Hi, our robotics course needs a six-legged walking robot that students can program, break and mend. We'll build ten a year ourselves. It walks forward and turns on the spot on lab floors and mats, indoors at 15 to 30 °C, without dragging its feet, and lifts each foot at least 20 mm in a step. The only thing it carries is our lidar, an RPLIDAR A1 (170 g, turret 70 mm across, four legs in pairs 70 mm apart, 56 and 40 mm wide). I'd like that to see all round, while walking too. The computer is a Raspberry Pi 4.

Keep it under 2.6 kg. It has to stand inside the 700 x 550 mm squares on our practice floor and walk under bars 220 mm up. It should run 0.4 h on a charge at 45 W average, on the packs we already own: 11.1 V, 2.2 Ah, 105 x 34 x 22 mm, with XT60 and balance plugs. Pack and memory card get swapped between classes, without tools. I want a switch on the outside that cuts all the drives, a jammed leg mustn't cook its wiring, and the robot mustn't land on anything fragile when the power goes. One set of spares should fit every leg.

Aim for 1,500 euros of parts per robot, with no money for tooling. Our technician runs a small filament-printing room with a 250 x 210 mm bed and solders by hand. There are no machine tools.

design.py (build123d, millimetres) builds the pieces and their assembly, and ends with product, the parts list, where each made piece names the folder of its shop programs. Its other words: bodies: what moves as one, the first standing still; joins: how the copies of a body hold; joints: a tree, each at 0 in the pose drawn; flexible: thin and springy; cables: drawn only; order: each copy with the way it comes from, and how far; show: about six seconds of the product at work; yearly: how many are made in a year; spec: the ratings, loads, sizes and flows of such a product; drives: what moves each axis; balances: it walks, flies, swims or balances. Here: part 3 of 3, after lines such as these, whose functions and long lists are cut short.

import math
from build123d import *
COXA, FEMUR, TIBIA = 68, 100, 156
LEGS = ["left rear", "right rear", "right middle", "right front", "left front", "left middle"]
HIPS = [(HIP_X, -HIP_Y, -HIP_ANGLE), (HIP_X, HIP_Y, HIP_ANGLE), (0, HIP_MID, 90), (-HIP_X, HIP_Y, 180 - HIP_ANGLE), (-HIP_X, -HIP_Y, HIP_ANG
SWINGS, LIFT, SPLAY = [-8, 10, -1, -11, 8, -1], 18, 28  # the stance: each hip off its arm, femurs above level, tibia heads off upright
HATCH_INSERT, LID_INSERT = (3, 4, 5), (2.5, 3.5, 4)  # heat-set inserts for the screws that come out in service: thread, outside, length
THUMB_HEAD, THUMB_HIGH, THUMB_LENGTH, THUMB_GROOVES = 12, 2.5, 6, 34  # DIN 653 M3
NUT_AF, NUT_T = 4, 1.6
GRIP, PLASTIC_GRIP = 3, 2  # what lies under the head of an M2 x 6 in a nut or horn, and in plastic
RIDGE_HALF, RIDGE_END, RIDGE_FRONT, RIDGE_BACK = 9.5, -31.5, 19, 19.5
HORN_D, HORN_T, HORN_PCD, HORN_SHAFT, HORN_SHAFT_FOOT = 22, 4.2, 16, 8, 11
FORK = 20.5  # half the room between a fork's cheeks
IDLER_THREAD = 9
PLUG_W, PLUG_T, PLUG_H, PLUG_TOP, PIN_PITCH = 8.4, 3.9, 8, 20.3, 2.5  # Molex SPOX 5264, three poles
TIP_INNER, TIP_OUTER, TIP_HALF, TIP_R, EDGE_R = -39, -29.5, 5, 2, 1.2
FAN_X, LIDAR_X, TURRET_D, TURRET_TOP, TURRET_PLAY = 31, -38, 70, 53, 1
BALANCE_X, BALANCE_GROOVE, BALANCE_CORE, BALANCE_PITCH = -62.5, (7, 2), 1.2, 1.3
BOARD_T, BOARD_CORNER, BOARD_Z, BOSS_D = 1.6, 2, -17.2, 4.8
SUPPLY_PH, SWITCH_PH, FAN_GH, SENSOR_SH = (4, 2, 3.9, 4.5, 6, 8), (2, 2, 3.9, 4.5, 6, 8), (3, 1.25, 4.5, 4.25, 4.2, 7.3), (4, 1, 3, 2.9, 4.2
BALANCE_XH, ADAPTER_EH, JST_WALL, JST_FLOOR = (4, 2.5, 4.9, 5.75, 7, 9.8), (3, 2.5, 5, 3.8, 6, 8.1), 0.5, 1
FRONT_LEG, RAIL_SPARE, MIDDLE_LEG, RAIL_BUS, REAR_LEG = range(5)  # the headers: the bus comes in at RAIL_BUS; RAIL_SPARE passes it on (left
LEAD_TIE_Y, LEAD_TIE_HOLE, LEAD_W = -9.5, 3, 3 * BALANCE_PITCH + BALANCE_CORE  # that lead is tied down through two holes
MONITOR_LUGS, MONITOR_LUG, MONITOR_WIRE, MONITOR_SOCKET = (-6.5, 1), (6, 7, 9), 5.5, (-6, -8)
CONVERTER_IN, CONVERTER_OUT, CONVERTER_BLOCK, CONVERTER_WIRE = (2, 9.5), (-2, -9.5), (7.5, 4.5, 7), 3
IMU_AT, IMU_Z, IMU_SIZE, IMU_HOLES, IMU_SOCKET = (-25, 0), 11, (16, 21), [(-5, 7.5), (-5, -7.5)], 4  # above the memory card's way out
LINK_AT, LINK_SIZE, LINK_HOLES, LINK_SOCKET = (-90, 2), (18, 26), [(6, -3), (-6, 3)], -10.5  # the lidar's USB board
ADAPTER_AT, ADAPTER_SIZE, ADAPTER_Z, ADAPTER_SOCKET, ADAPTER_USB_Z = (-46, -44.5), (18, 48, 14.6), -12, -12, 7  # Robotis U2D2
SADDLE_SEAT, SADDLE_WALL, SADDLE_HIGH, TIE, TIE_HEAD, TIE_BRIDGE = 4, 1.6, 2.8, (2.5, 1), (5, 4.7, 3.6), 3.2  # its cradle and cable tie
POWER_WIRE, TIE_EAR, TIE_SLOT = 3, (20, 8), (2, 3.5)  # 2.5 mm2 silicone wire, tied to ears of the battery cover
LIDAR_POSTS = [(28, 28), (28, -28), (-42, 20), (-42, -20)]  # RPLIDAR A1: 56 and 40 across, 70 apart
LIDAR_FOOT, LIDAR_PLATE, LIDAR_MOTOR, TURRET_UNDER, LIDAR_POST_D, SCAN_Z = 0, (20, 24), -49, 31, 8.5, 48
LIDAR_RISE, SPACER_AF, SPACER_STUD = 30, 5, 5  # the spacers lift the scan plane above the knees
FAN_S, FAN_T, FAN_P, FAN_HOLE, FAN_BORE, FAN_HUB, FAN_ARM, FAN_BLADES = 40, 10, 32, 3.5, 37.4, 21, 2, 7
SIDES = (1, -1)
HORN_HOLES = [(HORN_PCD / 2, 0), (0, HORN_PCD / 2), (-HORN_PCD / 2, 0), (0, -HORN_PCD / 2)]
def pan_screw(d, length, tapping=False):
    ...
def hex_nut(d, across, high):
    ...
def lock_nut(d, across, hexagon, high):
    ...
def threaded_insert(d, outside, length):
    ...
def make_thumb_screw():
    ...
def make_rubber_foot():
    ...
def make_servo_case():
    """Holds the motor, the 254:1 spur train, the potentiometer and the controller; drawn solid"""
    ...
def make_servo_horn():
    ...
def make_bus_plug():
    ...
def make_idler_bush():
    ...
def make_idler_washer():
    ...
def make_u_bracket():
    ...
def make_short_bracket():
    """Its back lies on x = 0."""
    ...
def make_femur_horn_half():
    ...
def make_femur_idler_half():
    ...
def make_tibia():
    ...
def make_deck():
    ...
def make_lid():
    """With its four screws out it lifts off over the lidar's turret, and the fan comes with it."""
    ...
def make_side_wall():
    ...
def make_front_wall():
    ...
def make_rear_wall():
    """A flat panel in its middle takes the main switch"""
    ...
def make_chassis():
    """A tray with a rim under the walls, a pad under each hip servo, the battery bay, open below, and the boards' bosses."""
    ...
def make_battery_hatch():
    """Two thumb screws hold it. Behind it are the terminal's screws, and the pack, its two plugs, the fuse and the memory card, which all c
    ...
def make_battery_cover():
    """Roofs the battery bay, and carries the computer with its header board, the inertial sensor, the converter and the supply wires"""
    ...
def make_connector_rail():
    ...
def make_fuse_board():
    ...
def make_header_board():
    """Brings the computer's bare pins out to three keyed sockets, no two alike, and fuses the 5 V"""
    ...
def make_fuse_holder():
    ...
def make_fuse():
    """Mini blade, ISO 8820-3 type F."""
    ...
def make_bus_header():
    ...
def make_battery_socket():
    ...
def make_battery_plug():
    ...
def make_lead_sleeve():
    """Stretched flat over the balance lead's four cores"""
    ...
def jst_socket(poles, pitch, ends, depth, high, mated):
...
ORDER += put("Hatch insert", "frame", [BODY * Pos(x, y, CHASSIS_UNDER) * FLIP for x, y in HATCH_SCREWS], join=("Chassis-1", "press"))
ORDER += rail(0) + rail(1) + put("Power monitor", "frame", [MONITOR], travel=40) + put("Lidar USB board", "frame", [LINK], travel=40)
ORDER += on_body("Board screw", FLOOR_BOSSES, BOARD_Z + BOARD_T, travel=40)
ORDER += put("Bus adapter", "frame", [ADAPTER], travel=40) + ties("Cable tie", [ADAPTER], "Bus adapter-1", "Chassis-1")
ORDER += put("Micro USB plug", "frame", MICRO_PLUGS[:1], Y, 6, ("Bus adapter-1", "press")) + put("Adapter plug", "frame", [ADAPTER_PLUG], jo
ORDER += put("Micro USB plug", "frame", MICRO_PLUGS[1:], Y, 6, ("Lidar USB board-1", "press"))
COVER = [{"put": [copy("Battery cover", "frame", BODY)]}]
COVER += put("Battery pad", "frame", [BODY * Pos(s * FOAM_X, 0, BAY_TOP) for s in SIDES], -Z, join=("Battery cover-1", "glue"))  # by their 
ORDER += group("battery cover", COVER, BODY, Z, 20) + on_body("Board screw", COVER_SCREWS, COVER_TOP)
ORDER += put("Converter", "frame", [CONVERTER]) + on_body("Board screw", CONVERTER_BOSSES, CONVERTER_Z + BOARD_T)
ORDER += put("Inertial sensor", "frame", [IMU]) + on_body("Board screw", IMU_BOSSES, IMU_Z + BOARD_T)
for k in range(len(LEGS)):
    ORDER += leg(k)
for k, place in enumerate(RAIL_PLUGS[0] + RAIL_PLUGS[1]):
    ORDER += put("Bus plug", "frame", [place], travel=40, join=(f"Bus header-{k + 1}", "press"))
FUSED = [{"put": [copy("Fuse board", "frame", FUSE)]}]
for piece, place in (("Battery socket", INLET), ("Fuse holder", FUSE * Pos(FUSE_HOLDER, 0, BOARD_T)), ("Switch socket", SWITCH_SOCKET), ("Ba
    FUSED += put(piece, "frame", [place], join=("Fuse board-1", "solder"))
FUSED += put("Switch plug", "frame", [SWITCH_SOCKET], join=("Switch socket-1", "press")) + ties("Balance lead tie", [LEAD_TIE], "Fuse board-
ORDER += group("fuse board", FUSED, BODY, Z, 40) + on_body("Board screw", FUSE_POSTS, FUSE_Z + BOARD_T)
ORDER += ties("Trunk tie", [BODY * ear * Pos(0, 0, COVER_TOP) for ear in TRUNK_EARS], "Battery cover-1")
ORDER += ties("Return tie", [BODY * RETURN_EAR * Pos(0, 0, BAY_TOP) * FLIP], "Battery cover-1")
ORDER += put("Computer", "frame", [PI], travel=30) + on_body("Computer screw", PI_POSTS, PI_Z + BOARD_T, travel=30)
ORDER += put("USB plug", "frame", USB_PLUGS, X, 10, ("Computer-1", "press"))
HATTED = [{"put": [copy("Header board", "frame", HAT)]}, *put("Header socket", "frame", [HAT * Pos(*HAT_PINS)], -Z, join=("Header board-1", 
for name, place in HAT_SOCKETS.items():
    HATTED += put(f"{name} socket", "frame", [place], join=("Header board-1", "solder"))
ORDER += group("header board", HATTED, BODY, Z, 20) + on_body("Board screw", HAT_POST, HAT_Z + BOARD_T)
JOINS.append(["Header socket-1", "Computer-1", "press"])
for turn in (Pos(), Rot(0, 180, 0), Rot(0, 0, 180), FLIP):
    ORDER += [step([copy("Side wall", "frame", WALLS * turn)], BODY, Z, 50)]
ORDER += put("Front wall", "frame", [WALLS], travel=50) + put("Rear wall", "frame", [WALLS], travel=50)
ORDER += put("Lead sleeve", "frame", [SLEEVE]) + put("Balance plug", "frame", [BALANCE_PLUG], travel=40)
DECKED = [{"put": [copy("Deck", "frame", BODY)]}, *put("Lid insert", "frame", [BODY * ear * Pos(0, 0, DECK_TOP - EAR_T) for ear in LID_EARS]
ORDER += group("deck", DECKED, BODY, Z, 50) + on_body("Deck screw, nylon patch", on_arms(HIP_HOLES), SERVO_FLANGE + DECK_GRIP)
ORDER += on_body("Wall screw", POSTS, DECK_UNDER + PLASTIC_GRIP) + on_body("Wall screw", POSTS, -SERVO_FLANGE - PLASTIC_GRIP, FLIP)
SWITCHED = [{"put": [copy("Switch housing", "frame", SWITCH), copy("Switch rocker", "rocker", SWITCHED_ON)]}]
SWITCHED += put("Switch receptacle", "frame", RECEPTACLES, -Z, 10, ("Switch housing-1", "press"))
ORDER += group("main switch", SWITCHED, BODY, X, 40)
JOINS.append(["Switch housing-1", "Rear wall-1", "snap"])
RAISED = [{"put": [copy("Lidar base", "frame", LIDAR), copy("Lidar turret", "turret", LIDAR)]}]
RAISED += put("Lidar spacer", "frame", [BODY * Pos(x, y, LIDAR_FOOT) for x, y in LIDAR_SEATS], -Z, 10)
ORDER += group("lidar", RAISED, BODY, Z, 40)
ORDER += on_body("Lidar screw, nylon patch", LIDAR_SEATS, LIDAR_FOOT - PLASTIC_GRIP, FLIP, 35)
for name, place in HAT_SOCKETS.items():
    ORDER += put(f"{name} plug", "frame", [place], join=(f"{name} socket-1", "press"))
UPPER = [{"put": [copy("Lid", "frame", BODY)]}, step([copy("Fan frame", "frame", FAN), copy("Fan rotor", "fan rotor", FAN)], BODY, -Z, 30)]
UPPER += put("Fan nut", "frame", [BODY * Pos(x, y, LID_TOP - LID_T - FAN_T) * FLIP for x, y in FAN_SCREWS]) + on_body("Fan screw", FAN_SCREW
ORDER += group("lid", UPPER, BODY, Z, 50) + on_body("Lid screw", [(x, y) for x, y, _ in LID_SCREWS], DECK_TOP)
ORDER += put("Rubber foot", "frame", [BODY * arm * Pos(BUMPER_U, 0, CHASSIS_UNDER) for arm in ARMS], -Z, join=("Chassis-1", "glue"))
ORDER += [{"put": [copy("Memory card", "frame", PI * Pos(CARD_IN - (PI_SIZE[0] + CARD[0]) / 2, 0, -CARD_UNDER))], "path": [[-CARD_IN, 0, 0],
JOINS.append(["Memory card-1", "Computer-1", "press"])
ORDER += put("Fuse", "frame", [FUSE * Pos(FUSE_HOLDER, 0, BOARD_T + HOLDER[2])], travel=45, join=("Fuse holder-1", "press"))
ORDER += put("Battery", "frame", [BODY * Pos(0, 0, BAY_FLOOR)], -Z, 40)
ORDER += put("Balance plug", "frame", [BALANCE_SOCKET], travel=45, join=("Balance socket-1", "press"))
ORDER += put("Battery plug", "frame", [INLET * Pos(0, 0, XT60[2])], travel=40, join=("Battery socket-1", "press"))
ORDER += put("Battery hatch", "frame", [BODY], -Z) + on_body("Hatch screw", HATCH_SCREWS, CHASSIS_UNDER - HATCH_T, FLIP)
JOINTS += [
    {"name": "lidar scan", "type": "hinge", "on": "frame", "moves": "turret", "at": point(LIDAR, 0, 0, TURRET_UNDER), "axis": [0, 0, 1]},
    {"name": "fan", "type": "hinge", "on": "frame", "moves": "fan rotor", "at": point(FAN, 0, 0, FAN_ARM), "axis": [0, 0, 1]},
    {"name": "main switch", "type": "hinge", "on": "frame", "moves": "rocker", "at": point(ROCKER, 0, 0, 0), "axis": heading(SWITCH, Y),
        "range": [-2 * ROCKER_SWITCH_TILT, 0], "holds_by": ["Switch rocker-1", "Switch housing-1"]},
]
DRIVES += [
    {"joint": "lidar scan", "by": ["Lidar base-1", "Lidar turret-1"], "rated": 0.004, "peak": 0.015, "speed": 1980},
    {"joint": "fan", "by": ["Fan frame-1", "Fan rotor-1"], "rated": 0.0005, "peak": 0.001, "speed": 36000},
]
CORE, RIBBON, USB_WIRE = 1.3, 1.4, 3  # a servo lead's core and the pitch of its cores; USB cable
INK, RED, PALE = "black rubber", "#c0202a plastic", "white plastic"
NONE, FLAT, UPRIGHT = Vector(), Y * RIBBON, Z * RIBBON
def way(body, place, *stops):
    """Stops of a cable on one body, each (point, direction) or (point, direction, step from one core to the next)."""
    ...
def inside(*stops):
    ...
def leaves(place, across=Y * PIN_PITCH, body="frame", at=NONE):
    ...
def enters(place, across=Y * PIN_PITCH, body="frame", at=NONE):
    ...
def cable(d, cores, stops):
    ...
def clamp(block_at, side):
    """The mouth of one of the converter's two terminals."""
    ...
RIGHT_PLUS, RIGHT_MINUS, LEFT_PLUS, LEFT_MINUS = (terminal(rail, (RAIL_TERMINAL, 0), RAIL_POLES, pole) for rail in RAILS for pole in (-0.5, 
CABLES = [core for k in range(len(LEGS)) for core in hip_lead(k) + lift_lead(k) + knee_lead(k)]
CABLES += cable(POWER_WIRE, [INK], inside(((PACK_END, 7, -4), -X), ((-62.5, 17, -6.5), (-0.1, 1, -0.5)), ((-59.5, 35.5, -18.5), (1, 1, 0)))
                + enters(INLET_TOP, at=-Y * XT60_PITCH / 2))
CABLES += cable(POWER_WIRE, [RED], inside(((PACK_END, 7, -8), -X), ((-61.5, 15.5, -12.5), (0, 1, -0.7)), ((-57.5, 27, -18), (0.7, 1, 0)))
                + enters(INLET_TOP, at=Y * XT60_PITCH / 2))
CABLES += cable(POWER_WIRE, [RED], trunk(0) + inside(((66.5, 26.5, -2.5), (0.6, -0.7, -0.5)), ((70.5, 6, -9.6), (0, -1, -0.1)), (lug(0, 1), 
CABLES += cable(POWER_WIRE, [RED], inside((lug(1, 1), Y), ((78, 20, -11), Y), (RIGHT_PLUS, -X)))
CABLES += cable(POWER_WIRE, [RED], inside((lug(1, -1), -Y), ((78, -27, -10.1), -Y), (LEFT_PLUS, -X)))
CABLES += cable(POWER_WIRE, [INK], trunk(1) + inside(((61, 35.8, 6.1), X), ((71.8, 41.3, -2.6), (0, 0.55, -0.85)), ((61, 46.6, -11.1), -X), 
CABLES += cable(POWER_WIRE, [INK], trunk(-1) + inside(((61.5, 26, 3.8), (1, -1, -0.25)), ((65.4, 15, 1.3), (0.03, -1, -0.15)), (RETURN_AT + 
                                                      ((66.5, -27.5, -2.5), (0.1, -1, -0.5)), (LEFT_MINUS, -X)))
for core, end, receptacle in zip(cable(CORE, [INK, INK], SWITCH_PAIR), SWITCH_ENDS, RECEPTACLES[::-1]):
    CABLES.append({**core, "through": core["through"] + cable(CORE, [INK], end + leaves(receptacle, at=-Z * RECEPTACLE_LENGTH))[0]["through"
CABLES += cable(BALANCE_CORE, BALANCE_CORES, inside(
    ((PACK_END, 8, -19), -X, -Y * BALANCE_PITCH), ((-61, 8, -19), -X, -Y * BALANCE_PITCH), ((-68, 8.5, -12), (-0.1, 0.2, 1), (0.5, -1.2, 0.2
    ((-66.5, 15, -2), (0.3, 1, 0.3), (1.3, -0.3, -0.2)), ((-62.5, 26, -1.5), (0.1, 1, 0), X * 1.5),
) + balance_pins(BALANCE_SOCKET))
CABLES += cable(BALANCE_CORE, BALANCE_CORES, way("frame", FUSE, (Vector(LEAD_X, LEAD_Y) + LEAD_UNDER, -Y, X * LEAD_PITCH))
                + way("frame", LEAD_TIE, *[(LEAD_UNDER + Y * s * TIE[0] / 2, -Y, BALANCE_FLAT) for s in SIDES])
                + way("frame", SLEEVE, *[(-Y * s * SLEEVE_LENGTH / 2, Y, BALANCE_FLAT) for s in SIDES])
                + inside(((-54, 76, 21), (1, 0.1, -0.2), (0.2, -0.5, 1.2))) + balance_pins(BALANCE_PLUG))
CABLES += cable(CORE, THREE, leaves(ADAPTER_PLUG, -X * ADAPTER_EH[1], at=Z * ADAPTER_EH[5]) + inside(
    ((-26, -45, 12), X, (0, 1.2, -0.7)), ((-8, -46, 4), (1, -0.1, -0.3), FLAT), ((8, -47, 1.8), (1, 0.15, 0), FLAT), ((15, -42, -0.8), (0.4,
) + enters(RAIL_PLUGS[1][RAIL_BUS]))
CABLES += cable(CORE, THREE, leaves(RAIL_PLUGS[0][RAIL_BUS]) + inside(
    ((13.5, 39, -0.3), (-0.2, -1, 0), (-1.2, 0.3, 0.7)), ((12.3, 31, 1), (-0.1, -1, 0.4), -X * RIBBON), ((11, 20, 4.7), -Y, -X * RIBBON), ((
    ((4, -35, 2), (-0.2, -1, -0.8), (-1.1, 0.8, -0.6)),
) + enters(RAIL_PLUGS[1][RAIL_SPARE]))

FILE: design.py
# Right rail to the converter, and its 5 V to the header board
CABLES += cable(CORE, [INK, RED], leaves(RAIL_PLUGS[0][RAIL_SPARE], at=-Y * PIN_PITCH / 2) + inside(
    ((2, 47, 7), Z, (1, 1, 0)), ((0.5, 40, 14.5), (-0.1, -1, 0.2), X * RIBBON), ((-0.7, 27, 15), -Y, X * RIBBON), ((-13, 15, 13), -X, -FLAT), ((-37, 17, 11.6), -X, -FLAT),
    (clamp(CONVERTER_IN, 1), -Y, X * 3)))
CABLES += cable(1.2, [INK, INK, RED, RED], inside(
    (clamp(CONVERTER_OUT, -1), -Y, X * 1.4), ((-40, -18.5, 11.6), X, Y * 1.3), ((-8, -16.5, 13), X, Y * 1.3), ((4, -5, 14), Y, -X * 1.3), ((4.5, 6, 14), Y, -X * 1.3),
    ((5, 15, 24), Z, -X * 1.3), ((6, 24, 34), (0.2, 1, 0.1), -X * 1.3), ((8.8, 31.5, 34.3), (0.2, 1, 0), -X * 1.8),
) + enters(SUPPLY_SOCKET, -X * SUPPLY_PH[1], at=Z * SUPPLY_PH[5]))
# Four-core flat I2C leads: header board to the inertial sensor, and on under the computer, clear of the memory card, to the monitor
IMU_MOUTHS = [way("frame", IMU, ((IMU_SIZE[0] / 2, s * IMU_SOCKET, BOARD_T + 1.5), X)) for s in SIDES]
CABLES += cable(1.2, ["grey plastic"], IMU_MOUTHS[0] + inside(
    ((-5, 7, 15), (1, 0.6, 0.3)), ((-0.5, 15, 26), (0, 0.2, 1)), ((-2, 21.5, 33), (-0.2, 1, 0)),
) + enters(SENSOR_SOCKET, at=Z * SENSOR_SH[5]))
CABLES += cable(1.2, ["grey plastic"], IMU_MOUTHS[1] + inside(
    ((-12, -8.5, 10.5), (0.3, -0.7, -0.7)), ((-5, -13, 6.6), X), ((46, -13, 6.6), X), ((62, -17.5, 6.6), (1, -0.6, 0)), ((71, -22, -1), -Z),
) + enters(MONITOR, at=(*MONITOR_SOCKET, BOARD_T + 4)))
# The fan's wires (5 V, PWM, ground) lie in a loop, so that the lid lifts far enough to unplug them
CABLES += cable(1, [RED, "blue plastic", INK], way("frame", FAN, ((0, FAN_S / 2, 0.6), Y, X * 1.1)) + inside(
    ((38, 25.5, 26.6), X, -Y * 1.1), ((56, 27, 26), X, -Y * 1.1), ((62, 29, 20), -Z, -Y * 1.1), ((56, 31, 14), -X, -Y * 1.1), ((46, 31.5, 15), (-1, 0, 0.3), -Y * 1.1),
    ((40, 32, 25), Z, -Y * 1.1), ((35, 32, 33.5), -X, (0, -0.9, -0.6)),
) + enters(FAN_SOCKET, X * FAN_GH[1], at=Z * FAN_GH[5]))
# USB along the left side to the bus adapter and to the lidar's board, and the lidar's flat lead
CABLES += cable(USB_WIRE, [INK], way("frame", USB_PLUGS[0], (USB_TAIL, Y)) + inside(
    ((78, -38, 9), (-1, -0.3, -0.4)), ((50, -51, 0), (-1, -0.1, -0.2)), ((12, -48, -4), (-1, 0.15, 0)),
) + way("frame", MICRO_PLUGS[0], ((0, 14, 0), -Y)))
CABLES += cable(USB_WIRE, [INK], way("frame", USB_PLUGS[1], (USB_TAIL, Y)) + inside(
    ((91, 20, 2), -Z), ((93, 7, -10), -Y), ((92, -14, -9.5), (-0.1, -1, 0.1)), ((80, -32, -1), (-0.8, -0.6, 0.35)), ((55, -42.5, 6), (-1, -0.3, 0.1)), ((10, -53, 4), -X),
    ((-50, -52, 8), (-1, 0.1, 0)), ((-77, -39, 6), (-1, 0.5, -0.4)), ((-86.5, -34.5, -5), (-0.3, 0.1, -1)),
) + way("frame", MICRO_PLUGS[1], ((0, 14, 0), -Y)))
CABLES += cable(0.8, ["grey plastic"], inside(
    ((LIDAR_X - 6, -20, LIDAR_RISE + LIDAR_PLATE[0] - 4.5), -Y), ((-45, -27, 30), (-0.1, 0, -1)), ((-51, -25, 14), (-1, 0, -0.3)), ((-72, -10, 1), (-0.8, 0.8, -0.4)), ((-86, 8, -4), (-0.7, 0.7, -0.2)),
) + enters(LINK, at=(0, LINK_SOCKET, BOARD_T + 3)))


# ---------------------------------------------------------------- the walk
REACH = COXA + FEMUR * math.cos(math.radians(LIFT))
TOE_AT = Vector(TIP_INNER + 1.5 * TIP_R, TIP_R - TIBIA).rotate(Axis.Z, SPLAY)  # the middle of the tip's round, from the knee
# It walks with its feet drawn in: a lone middle leg's lift and knee servos give 0.5 N m at most, a third of stall, and 0.3 N m rms, their lasting torque.
# In the wide stance each lift servo holds 0.4 N m; the robot steps in from there on four feet, with 0.7 N m for under a second.
STRIDE, STEP_HIGH, TURN, TUCK = 30, 25, 12, 85  # TURN in degrees round the body's centre


def foot(k, tuck, forward=0.0, up=0.0, turn=0.0):
    """The three joint values that draw the tip of leg k in, move it forward and up, and turn it round the body's centre."""
    stance = math.radians(HIPS[k][2] + SWINGS[k])
    hip = Vector(*HIPS[k][:2])
    tip = Vector(math.cos(stance), math.sin(stance)) * (REACH + TOE_AT.X - tuck) - X * forward
    tip = (hip + tip).rotate(Axis.Z, turn) - hip
    out, high, shin = tip.length - COXA, KNEE_RISE + TOE_AT.Y + up, TOE_AT.length
    span = math.hypot(out, high)
    femur = math.atan2(high, out) + math.acos((FEMUR ** 2 + span ** 2 - shin ** 2) / (2 * FEMUR * span))
    lean = math.atan2(high - FEMUR * math.sin(femur), out - FEMUR * math.cos(femur)) - math.atan2(TOE_AT.Y, TOE_AT.X)
    angles = {"hip": math.degrees(math.atan2(tip.Y, tip.X) - stance), "lift": math.degrees(femur) - LIFT, "knee": math.degrees(lean - femur) + LIFT}
    return {f"{LEGS[k]} {joint}": round(angle, 1) for joint, angle in angles.items()}


def tripods(forward, lifted=None, turn=0):
    """Legs 0, 2 and 4 go forward (or turn) while the other three go back; `lifted` is the tripod in the air."""
    move = {}
    for k in range(len(LEGS)):
        sign = 1 if k % 2 == 0 else -1
        move |= foot(k, TUCK, sign * forward, STEP_HIGH if k % 2 == lifted else 0, sign * turn)
    return move


def pairs(tuck):
    """Opposite legs step in or out two at a time, with four feet down."""
    return [foot(k, way_in, up=up) | foot(k + 3, way_in, up=up) for k in range(3) for way_in, up in ((TUCK / 2, STEP_HIGH), (tuck, 0))]


WALK = [tripods(STRIDE / 2, 0), tripods(STRIDE), tripods(0, 1), tripods(-STRIDE), tripods(0, 0), tripods(STRIDE), tripods(0, 1), tripods(-STRIDE)]
WALK += [tripods(0, 0), tripods(0, turn=TURN), tripods(0, 1), tripods(0, turn=-TURN), tripods(0, 0, -TURN / 2), tripods(0)]
MOVES = [(move, 0.2) for move in pairs(TUCK)] + [(move, 0.3) for move in WALK] + [(move, 0.2) for move in pairs(0)]
SHOW = [{"move": {**move, "lidar scan": 120 * (k + 1), "fan": 300 * (k + 1)}, "seconds": seconds, "steady": True} for k, (move, seconds) in enumerate(MOVES)]

if __name__ == "__main__":
    m2_screw, m2_tapping, m2_nut = pan_screw(2, 6), pan_screw(2, 6, tapping=True), hex_nut(2, NUT_AF, NUT_T)

    def copies(name, piece):
        return [place * piece for place in PLACES[name]]

    assembly = Compound(children=[
        *copies("Chassis", make_chassis()),  # Chassis
        *copies("Deck", make_deck()),  # Deck
        *copies("Lid", make_lid()),  # Lid
        *copies("Side wall", make_side_wall()),  # Side wall
        *copies("Front wall", make_front_wall()),  # Front wall
        *copies("Rear wall", make_rear_wall()),  # Rear wall
        *copies("Battery cover", make_battery_cover()),  # Battery cover

        *copies("Battery hatch", make_battery_hatch()),  # Battery hatch
        *copies("Femur horn half", make_femur_horn_half()),  # Femur horn half
        *copies("Femur idler half", make_femur_idler_half()),  # Femur idler half
        *copies("Tibia", make_tibia()),  # Tibia
        *copies("Connector rail", make_connector_rail()),  # Connector rail
        *copies("Fuse board", make_fuse_board()),  # Fuse board
        *copies("Header board", make_header_board()),  # Header board
        *copies("Servo case", make_servo_case()),  # Servo case
        *copies("Servo horn", make_servo_horn()),  # Servo horn
        *copies("U bracket", make_u_bracket()),  # U bracket
        *copies("Short bracket", make_short_bracket()),  # Short bracket
        *copies("Idler bush", make_idler_bush()),  # Idler bush
        *copies("Idler washer", make_idler_washer()),  # Idler washer
        *copies("Battery", make_battery()),  # Battery
        *copies("Battery pad", make_battery_pad()),  # Battery pad
        *copies("Computer", make_computer()),  # Computer
        *copies("Memory card", make_memory_card()),  # Memory card
        *copies("Bus adapter", make_bus_adapter()),  # Bus adapter
        *copies("Converter", make_converter()),  # Converter
        *copies("Power monitor", make_power_monitor()),  # Power monitor
        *copies("Inertial sensor", make_inertial_sensor()),  # Inertial sensor
        *copies("Lidar base", make_lidar_base()),  # Lidar base
        *copies("Lidar turret", make_lidar_turret()),  # Lidar turret
        *copies("Lidar spacer", make_lidar_spacer()),  # Lidar spacer
        *copies("Lidar USB board", make_lidar_usb_board()),  # Lidar USB board
        *copies("Fan frame", make_fan_frame()),  # Fan frame
        *copies("Fan rotor", make_fan_rotor()),  # Fan rotor
        *copies("Switch housing", make_rocker_switch_housing()),  # Switch housing
        *copies("Switch rocker", make_rocker_switch_rocker()),  # Switch rocker
        *copies("Switch receptacle", make_switch_receptacle()),  # Switch receptacle
        *copies("Bus header", make_bus_header()),  # Bus header
        *copies("Bus plug", make_bus_plug()),  # Bus plug
        *copies("Battery socket", make_battery_socket()),  # Battery socket
        *copies("Fuse holder", make_fuse_holder()),  # Fuse holder
        *copies("Fuse", make_fuse()),  # Fuse
        *copies("Battery plug", make_battery_plug()),  # Battery plug
        *copies("Balance plug", jst_plug(*BALANCE_XH)),  # Balance plug
        *copies("Balance socket", jst_socket(*BALANCE_XH)),  # Balance socket
        *copies("Lead sleeve", make_lead_sleeve()),  # Lead sleeve
        *copies("Adapter plug", jst_plug(*ADAPTER_EH)),  # Adapter plug
        *copies("Header socket", make_header_socket()),  # Header socket
        *copies("Supply socket", jst_socket(*SUPPLY_PH)),  # Supply socket
        *copies("Supply plug", jst_plug(*SUPPLY_PH)),  # Supply plug
        *copies("Fan socket", jst_socket(*FAN_GH)),  # Fan socket
        *copies("Fan plug", jst_plug(*FAN_GH)),  # Fan plug
        *copies("Sensor socket", jst_socket(*SENSOR_SH)),  # Sensor socket
        *copies("Sensor plug", jst_plug(*SENSOR_SH)),  # Sensor plug
        *copies("Switch socket", jst_socket(*SWITCH_PH)),  # Switch socket
        *copies("Switch plug", jst_plug(*SWITCH_PH)),  # Switch plug
        *copies("USB plug", make_usb_a_plug()),  # USB plug
        *copies("Micro USB plug", make_micro_usb_plug()),  # Micro USB plug
        *copies("Horn screw, nylon patch", m2_screw),  # Horn screw, nylon patch
        *copies("Flange screw, nylon patch", m2_screw),  # Flange screw, nylon patch
        *copies("Bracket screw, nylon patch", m2_screw),  # Bracket screw, nylon patch
        *copies("Flange nut", m2_nut),  # Flange nut
        *copies("Bracket nut", m2_nut),  # Bracket nut
        *copies("Web screw", m2_tapping),  # Web screw
        *copies("Wall screw", m2_tapping),  # Wall screw
        *copies("Board screw", m2_tapping),  # Board screw
        *copies("Hatch screw", make_thumb_screw()),  # Hatch screw
        *copies("Hatch insert", threaded_insert(*HATCH_INSERT)),  # Hatch insert
        *copies("Deck screw, nylon patch", pan_screw(2, 10)),  # Deck screw, nylon patch
        *copies("Idler screw, nylon patch", pan_screw(3, 10)),  # Idler screw, nylon patch
        *copies("Computer screw", pan_screw(2.5, 8, tapping=True)),  # Computer screw
        *copies("Lid screw", pan_screw(2.5, 6)),  # Lid screw
        *copies("Lid insert", threaded_insert(*LID_INSERT)),  # Lid insert
        *copies("Lidar screw, nylon patch", pan_screw(2.5, 6)),  # Lidar screw, nylon patch
        *copies("Fan screw", pan_screw(2.5, 16)),  # Fan screw
        *copies("Fan nut", lock_nut(2.5, 5, 2, 2.75)),  # Fan nut
        *copies("Cable tie", cable_tie(ADAPTER_SIZE[0], TIE_BRIDGE, ADAPTER_SIZE[2])),  # Cable tie
        *copies("Trunk tie", cable_tie(3 * POWER_WIRE, PLASTIC_GRIP, POWER_WIRE)),  # Trunk tie
        *copies("Return tie", cable_tie(POWER_WIRE, PLASTIC_GRIP, POWER_WIRE)),  # Return tie
        *copies("Balance lead tie", cable_tie(LEAD_W, BALANCE_CORE, BOARD_T)),  # Balance lead tie
        *copies("Rubber foot", make_rubber_foot()),  # Rubber foot
    ])

BLACK, BLUE, ORANGE, GREY, WHITE, GREEN = "#1c1d1f plastic", "#1a2a9c plastic", "#ff6a0d plastic", "#aab4bd plastic", "#eeeae0 plastic", "#1d6b3a plastic"
SERVO = "Dynamixel AX-12A bus servo, 9 to 12 V, 1.5 N m and 1.5 A at stall, 59 rpm, gears 254:1, with potentiometer and driver"
SCANNER, BLOWER = "RPLIDAR A1 360 degree lidar, 5 V 2 W, with belt motor and encoder", "40 mm axial fan with brushless motor and PWM input, 5 V 0.9 W"
MAIN_SWITCH = "rectangular rocker switch 21 x 15, cut-out 19.2 x 13, 1-pole, 6 A"


def printed(name, finish):
    return {name: {"folder": name.lower().replace(" ", "_"), "material": "PETG", "finish": finish}}


def bought(name, finish, material, grams, threads=()):
    return {"bought": name, "finish": finish, "material": material, "grams": grams, **({"threads": list(threads)} if threads else {})}


def tapped(d, pitch, points, start, end):
    return [{"male": False, "d": d, "pitch": pitch, "from": [x, y, start], "to": [x, y, end]} for x, y in points]


product = {
    "name": "Hexapod walking robot",
    "yearly": 10,
    "pieces": {
        **printed("Chassis", BLACK), **printed("Deck", BLACK), **printed("Battery cover", BLACK), **printed("Battery hatch", BLACK),
        **printed("Lid", BLUE), **printed("Side wall", BLUE), **printed("Front wall", BLUE), **printed("Rear wall", BLUE),
        **printed("Femur horn half", ORANGE), **printed("Femur idler half", ORANGE), **printed("Tibia", ORANGE),
        "Connector rail": {"folder": "connector_rail", "material": "FR4", "finish": GREEN},
        "Fuse board": {"folder": "fuse_board", "material": "FR4", "finish": GREEN},
        "Header board": {"folder": "header_board", "material": "FR4", "finish": GREEN},
        "Servo case": bought(SERVO, BLACK, "engineering plastic", 52, tapped(3, 0.5, [(0, 0)], -RIDGE_BACK, IDLER_THREAD - RIDGE_BACK)),
        "Servo horn": bought(SERVO, BLACK, "engineering plastic", 2.6, tapped(2, 0.4, HORN_HOLES, FORK, FORK - HORN_T)),
        "U bracket": bought("Robotis FP04-F2 hinge frame", GREY, "engineering plastic", 7.5),
        "Short bracket": bought("Robotis FP04-F3 side frame", GREY, "engineering plastic", 3.3),
        "Idler bush": bought("Robotis BPF-BU idler bushing", GREY, "acetal (POM)", 0.25),
        "Idler washer": bought("Robotis BPF-WA idler washer", GREY, "acetal (POM)", 0.07),
        "Battery": bought("lithium polymer battery 3S, 11.1 V 2.2 Ah, 30 C, with XT60 and balance leads", "#3a3d42 plastic", "lithium polymer", 175),
        "Battery pad": bought("self-adhesive pad of soft open-cell PU foam, 20 x 20 x 3", "black foam", "foam", 0.15),
        "Computer": bought("Raspberry Pi 4 B single-board computer with heat sink and Bluetooth, 5 V 3 A", GREEN, "FR4", 50),
        "Memory card": bought("microSD card, 32 GB", BLACK, "ABS", 0.25),
        "Bus adapter": bought("Robotis U2D2 USB to servo bus adapter, 5 V", "#7d8290 plastic", "ABS", 9),
        "Converter": bought("step-down DC/DC converter module, 6 to 24 V in, 5 V 5 A out", GREEN, "FR4", 6),
        "Power monitor": bought("INA228 voltage and current monitor module with 1 milliohm shunt and screw lugs, 40 A, I2C", BLUE, "FR4", 9),
        "Inertial sensor": bought("MPU-6050 inertial sensor module, 3.3 V, with two I2C sockets", BLUE, "FR4", 2),
        "Lidar base": bought(SCANNER, BLACK, "ABS", 110, tapped(2.5, 0.45, LIDAR_POSTS, LIDAR_FOOT, LIDAR_FOOT + 6)),
        "Lidar turret": bought(SCANNER, BLACK, "ABS", 60),
        "Lidar spacer": bought("hexagonal spacer M2.5 x 30, 5 across flats, with a stud M2.5 x 5", "stainless steel", "stainless steel 303", 5.2,
                               [{"male": True, "d": 2.5, "pitch": 0.45, "from": [0, 0, LIDAR_RISE], "to": [0, 0, LIDAR_RISE + SPACER_STUD]}, *tapped(2.5, 0.45, [(0, 0)], 0, 6)]),
        "Lidar USB board": bought("CP2102 serial to USB adapter module, 5 V", BLUE, "FR4", 4),
        "Fan frame": bought(BLOWER, BLACK, "PBT-GF30", 9.9),
        "Fan rotor": bought(BLOWER, BLACK, "PBT-GF30", 6.8),
        "Switch housing": bought(MAIN_SWITCH, BLACK, "PA66", 2.8),
        "Switch rocker": bought(MAIN_SWITCH, BLACK, "PA66", 0.9),
        "Switch receptacle": bought("fully insulated push-on receptacle 4.8 x 0.8, crimped on 0.25 mm2 wire", RED, "PA6 with a tinned brass contact", 0.6),
        "Bus header": bought("Molex SPOX 22-03-5035 header, 3 pins, 2.5 mm", WHITE, "PA6 with tinned brass pins", 0.3),
        "Bus plug": bought("Molex SPOX 50-37-5033 plug of a Robotis 3P lead", WHITE, "PA6", 0.3),
        "Adapter plug": bought("JST EHR-3 plug of a Robotis X3P convertible lead, JST EH to Molex SPOX", WHITE, "PA6", 0.2),
        "Battery socket": bought("Amass XT60-M connector, 30 A", "#e8c020 plastic", "PA6 with brass pins", 3.3),
        "Fuse holder": bought("Keystone 3568 holder with spring clips for a mini blade fuse, 30 A", BLACK, "PA6 with tinned brass clips", 1.5),
        "Fuse": bought("mini blade fuse, 30 A 32 V", "#3fa35a plastic", "PA6 with zinc blades", 0.6),
        "Battery plug": bought("Amass XT60-F plug, 30 A", "#e8c020 plastic", "PA6 with brass pins", 3.5),
        "Balance plug": bought("JST XHP-4 plug, 4 poles, on a balance lead", WHITE, "PA6", 0.4),
        "Balance socket": bought("JST B4B-XH-A header, 4 pins, 3 A", WHITE, "PA6 with tinned brass pins", 0.5),
        "Lead sleeve": bought("silicone cable sleeve, 3 mm bore, 0.6 mm wall, 6 mm long", INK, "silicone", 0.05),
        "Header socket": bought("pin socket 2 x 8, 2.54 mm, 3 A a pin", BLACK, "PBT-GF30", 1.3),
        "Supply socket": bought("JST B4B-PH-K header, 4 pins, 2 A a pin", WHITE, "PA6 with tinned brass pins", 0.25),
        "Supply plug": bought("JST PHR-4 keyed plug, 2 A a pin", WHITE, "PA6", 0.25),
        "Fan socket": bought("JST BM03B-GHS-TBT header, 3 pins, 1 A", WHITE, "PA6 with tinned brass pins", 0.15),
        "Fan plug": bought("JST GHR-03V-S keyed plug, 1 A", WHITE, "PA6", 0.15),
        "Sensor socket": bought("JST BM04B-SRSS-TB header, 4 pins, 1 A", WHITE, "PA6 with tinned brass pins", 0.1),
        "Sensor plug": bought("JST SHR-04V-S keyed plug, 1 A", WHITE, "PA6", 0.08),
        "Switch socket": bought("JST B2B-PH-K header, 2 pins, 2 A", WHITE, "PA6 with tinned brass pins", 0.15),
        "Switch plug": bought("JST PHR-2 keyed plug, 2 A", WHITE, "PA6", 0.15),
        "USB plug": bought("angled USB-A plug, moulded on its cable", BLACK, "PVC", 4),
        "Micro USB plug": bought("USB micro-B plug, moulded on its cable", BLACK, "PVC", 2),
        **{name: {"bought": "ISO7045 M2x6"} for name in ("Horn screw, nylon patch", "Flange screw, nylon patch", "Bracket screw, nylon patch")},
        **{name: {"bought": "ISO4032 M2"} for name in ("Flange nut", "Bracket nut")},
        **{name: {"bought": "TAPPING 2x6"} for name in ("Web screw", "Wall screw", "Board screw")},
        "Hatch screw": bought("knurled thumb screw M3 x 6, low, head 12 x 2.5", "stainless steel", "stainless steel 303", 2.4,
                              [{"male": True, "d": 3, "pitch": 0.5, "from": [0, 0, 0], "to": [0, 0, -THUMB_LENGTH]}]),
        "Hatch insert": {"bought": "INSERT M3x5"},
        "Deck screw, nylon patch": {"bought": "ISO7045 M2x10"},
        "Idler screw, nylon patch": {"bought": "ISO7045 M3x10"},
        "Computer screw": {"bought": "TAPPING 2.5x8"},
        "Lid screw": {"bought": "ISO7045 M2.5x6"},
        "Lid insert": {"bought": "INSERT M2.5x4"},
        "Lidar screw, nylon patch": {"bought": "ISO7045 M2.5x6"},
        "Fan screw": {"bought": "ISO7045 M2.5x16"},
        "Fan nut": {"bought": "ISO10511 M2.5"},
        **{name: {**bought("cable tie 2.5 x 100, nylon, 80 N", BLACK, "PA6", 0.25), "flexible": True} for name in ("Cable tie", "Trunk tie", "Return tie", "Balance lead tie")},
        "Rubber foot": bought("self-adhesive rubber foot, 12 across, 9 high", INK, "rubber", 1),
    },
    "bodies": BODIES,
    "joins": JOINS,
    "joints": JOINTS,
    "drives": DRIVES,
    "balances": True,
    # Supply rails
    #   11.1 V (12.6 V full, 66 A from the pack), in 2.5 mm2 silicone wire, for 28.5 A with all 18 servos at stall and the converter (about 4 A walking):
    #     XT60, 30 A > fuse, 30 A > two MOSFETs on the fuse board > its terminal, 32 A > power monitor, 40 A > each rail by a wire of its own (15 A, terminal 24 A).
    #     Each rail's return has its own pole of that terminal. The bus leads' ground enters each rail through a 0.5 A resettable fuse, so it can't stand in for a return.
    #     The main switch (1 mA, behind a 0.1 A resettable fuse) drives the MOSFETs' gates, and so cuts all drives; the fuse board also cuts off at 9.6 V.
    #     On the rails each chain of three servos has a resettable fuse that trips at 3 A, the rating of the servos' plugs, and holds 1.5 A (1.25 A at 45 C).
    #     A leg draws 0.9 A rms walking; a surge of under a second passes, and a jammed leg (3.6 to 4.7 A) opens the fuse. The converter's (1.5 A) holds 2 A and trips at 3.5 A.
    #   Cell taps, always live: pack > socket on the fuse board > a 0.5 A resettable fuse in each of the four lines > the plug outside.
    #   5 V, 5 A: converter > header board, on two contacts a pole > resettable fuse, 3 A, and surge diode > computer's pins 2 and 4; ground on pins 6, 9 and 14.
    #     The computer passes it on by USB to the lidar (0.4 A) and the bus adapter. The fan (0.18 A) has a 0.5 A fuse of its own on the header board.
    #   3.3 V, 10 mA: computer's pin 1 > header board > inertial sensor and power monitor.
    # Drivers and inputs
    #   Each servo holds its own bridge and potentiometer, and has no brake.
    #   Computer > USB > bus adapter > convertible lead > left rail > right rail; from a rail by three-core leads (ground, supply, data) to hip > lift > knee.
    #   Bus addresses (hip, lift, knee): right front 2, 4, 6; left front 3, 5, 7; right rear 8, 10, 12; left rear 9, 11, 13; right middle 14, 16, 18; left middle 15, 17, 19.
    #   Lidar motor and scanner: flat lead > its USB board > computer.
    #   Fan: 5 V, PWM from pin 12 (GPIO 18) and ground, from its socket on the header board.
    #   Inertial sensor, then monitor, on one I2C chain from the header board (pins 3 and 5); at 10.5 V the robot sits down and the computer halts, before the cut-off acts.
    "cables": CABLES,
    "order": ORDER,
    "show": SHOW,
    "spec": {"grams": 2300, "volts": 11.1, "watts": 45, "run_hours": 0.4},  # mass, power and run time are estimates
}
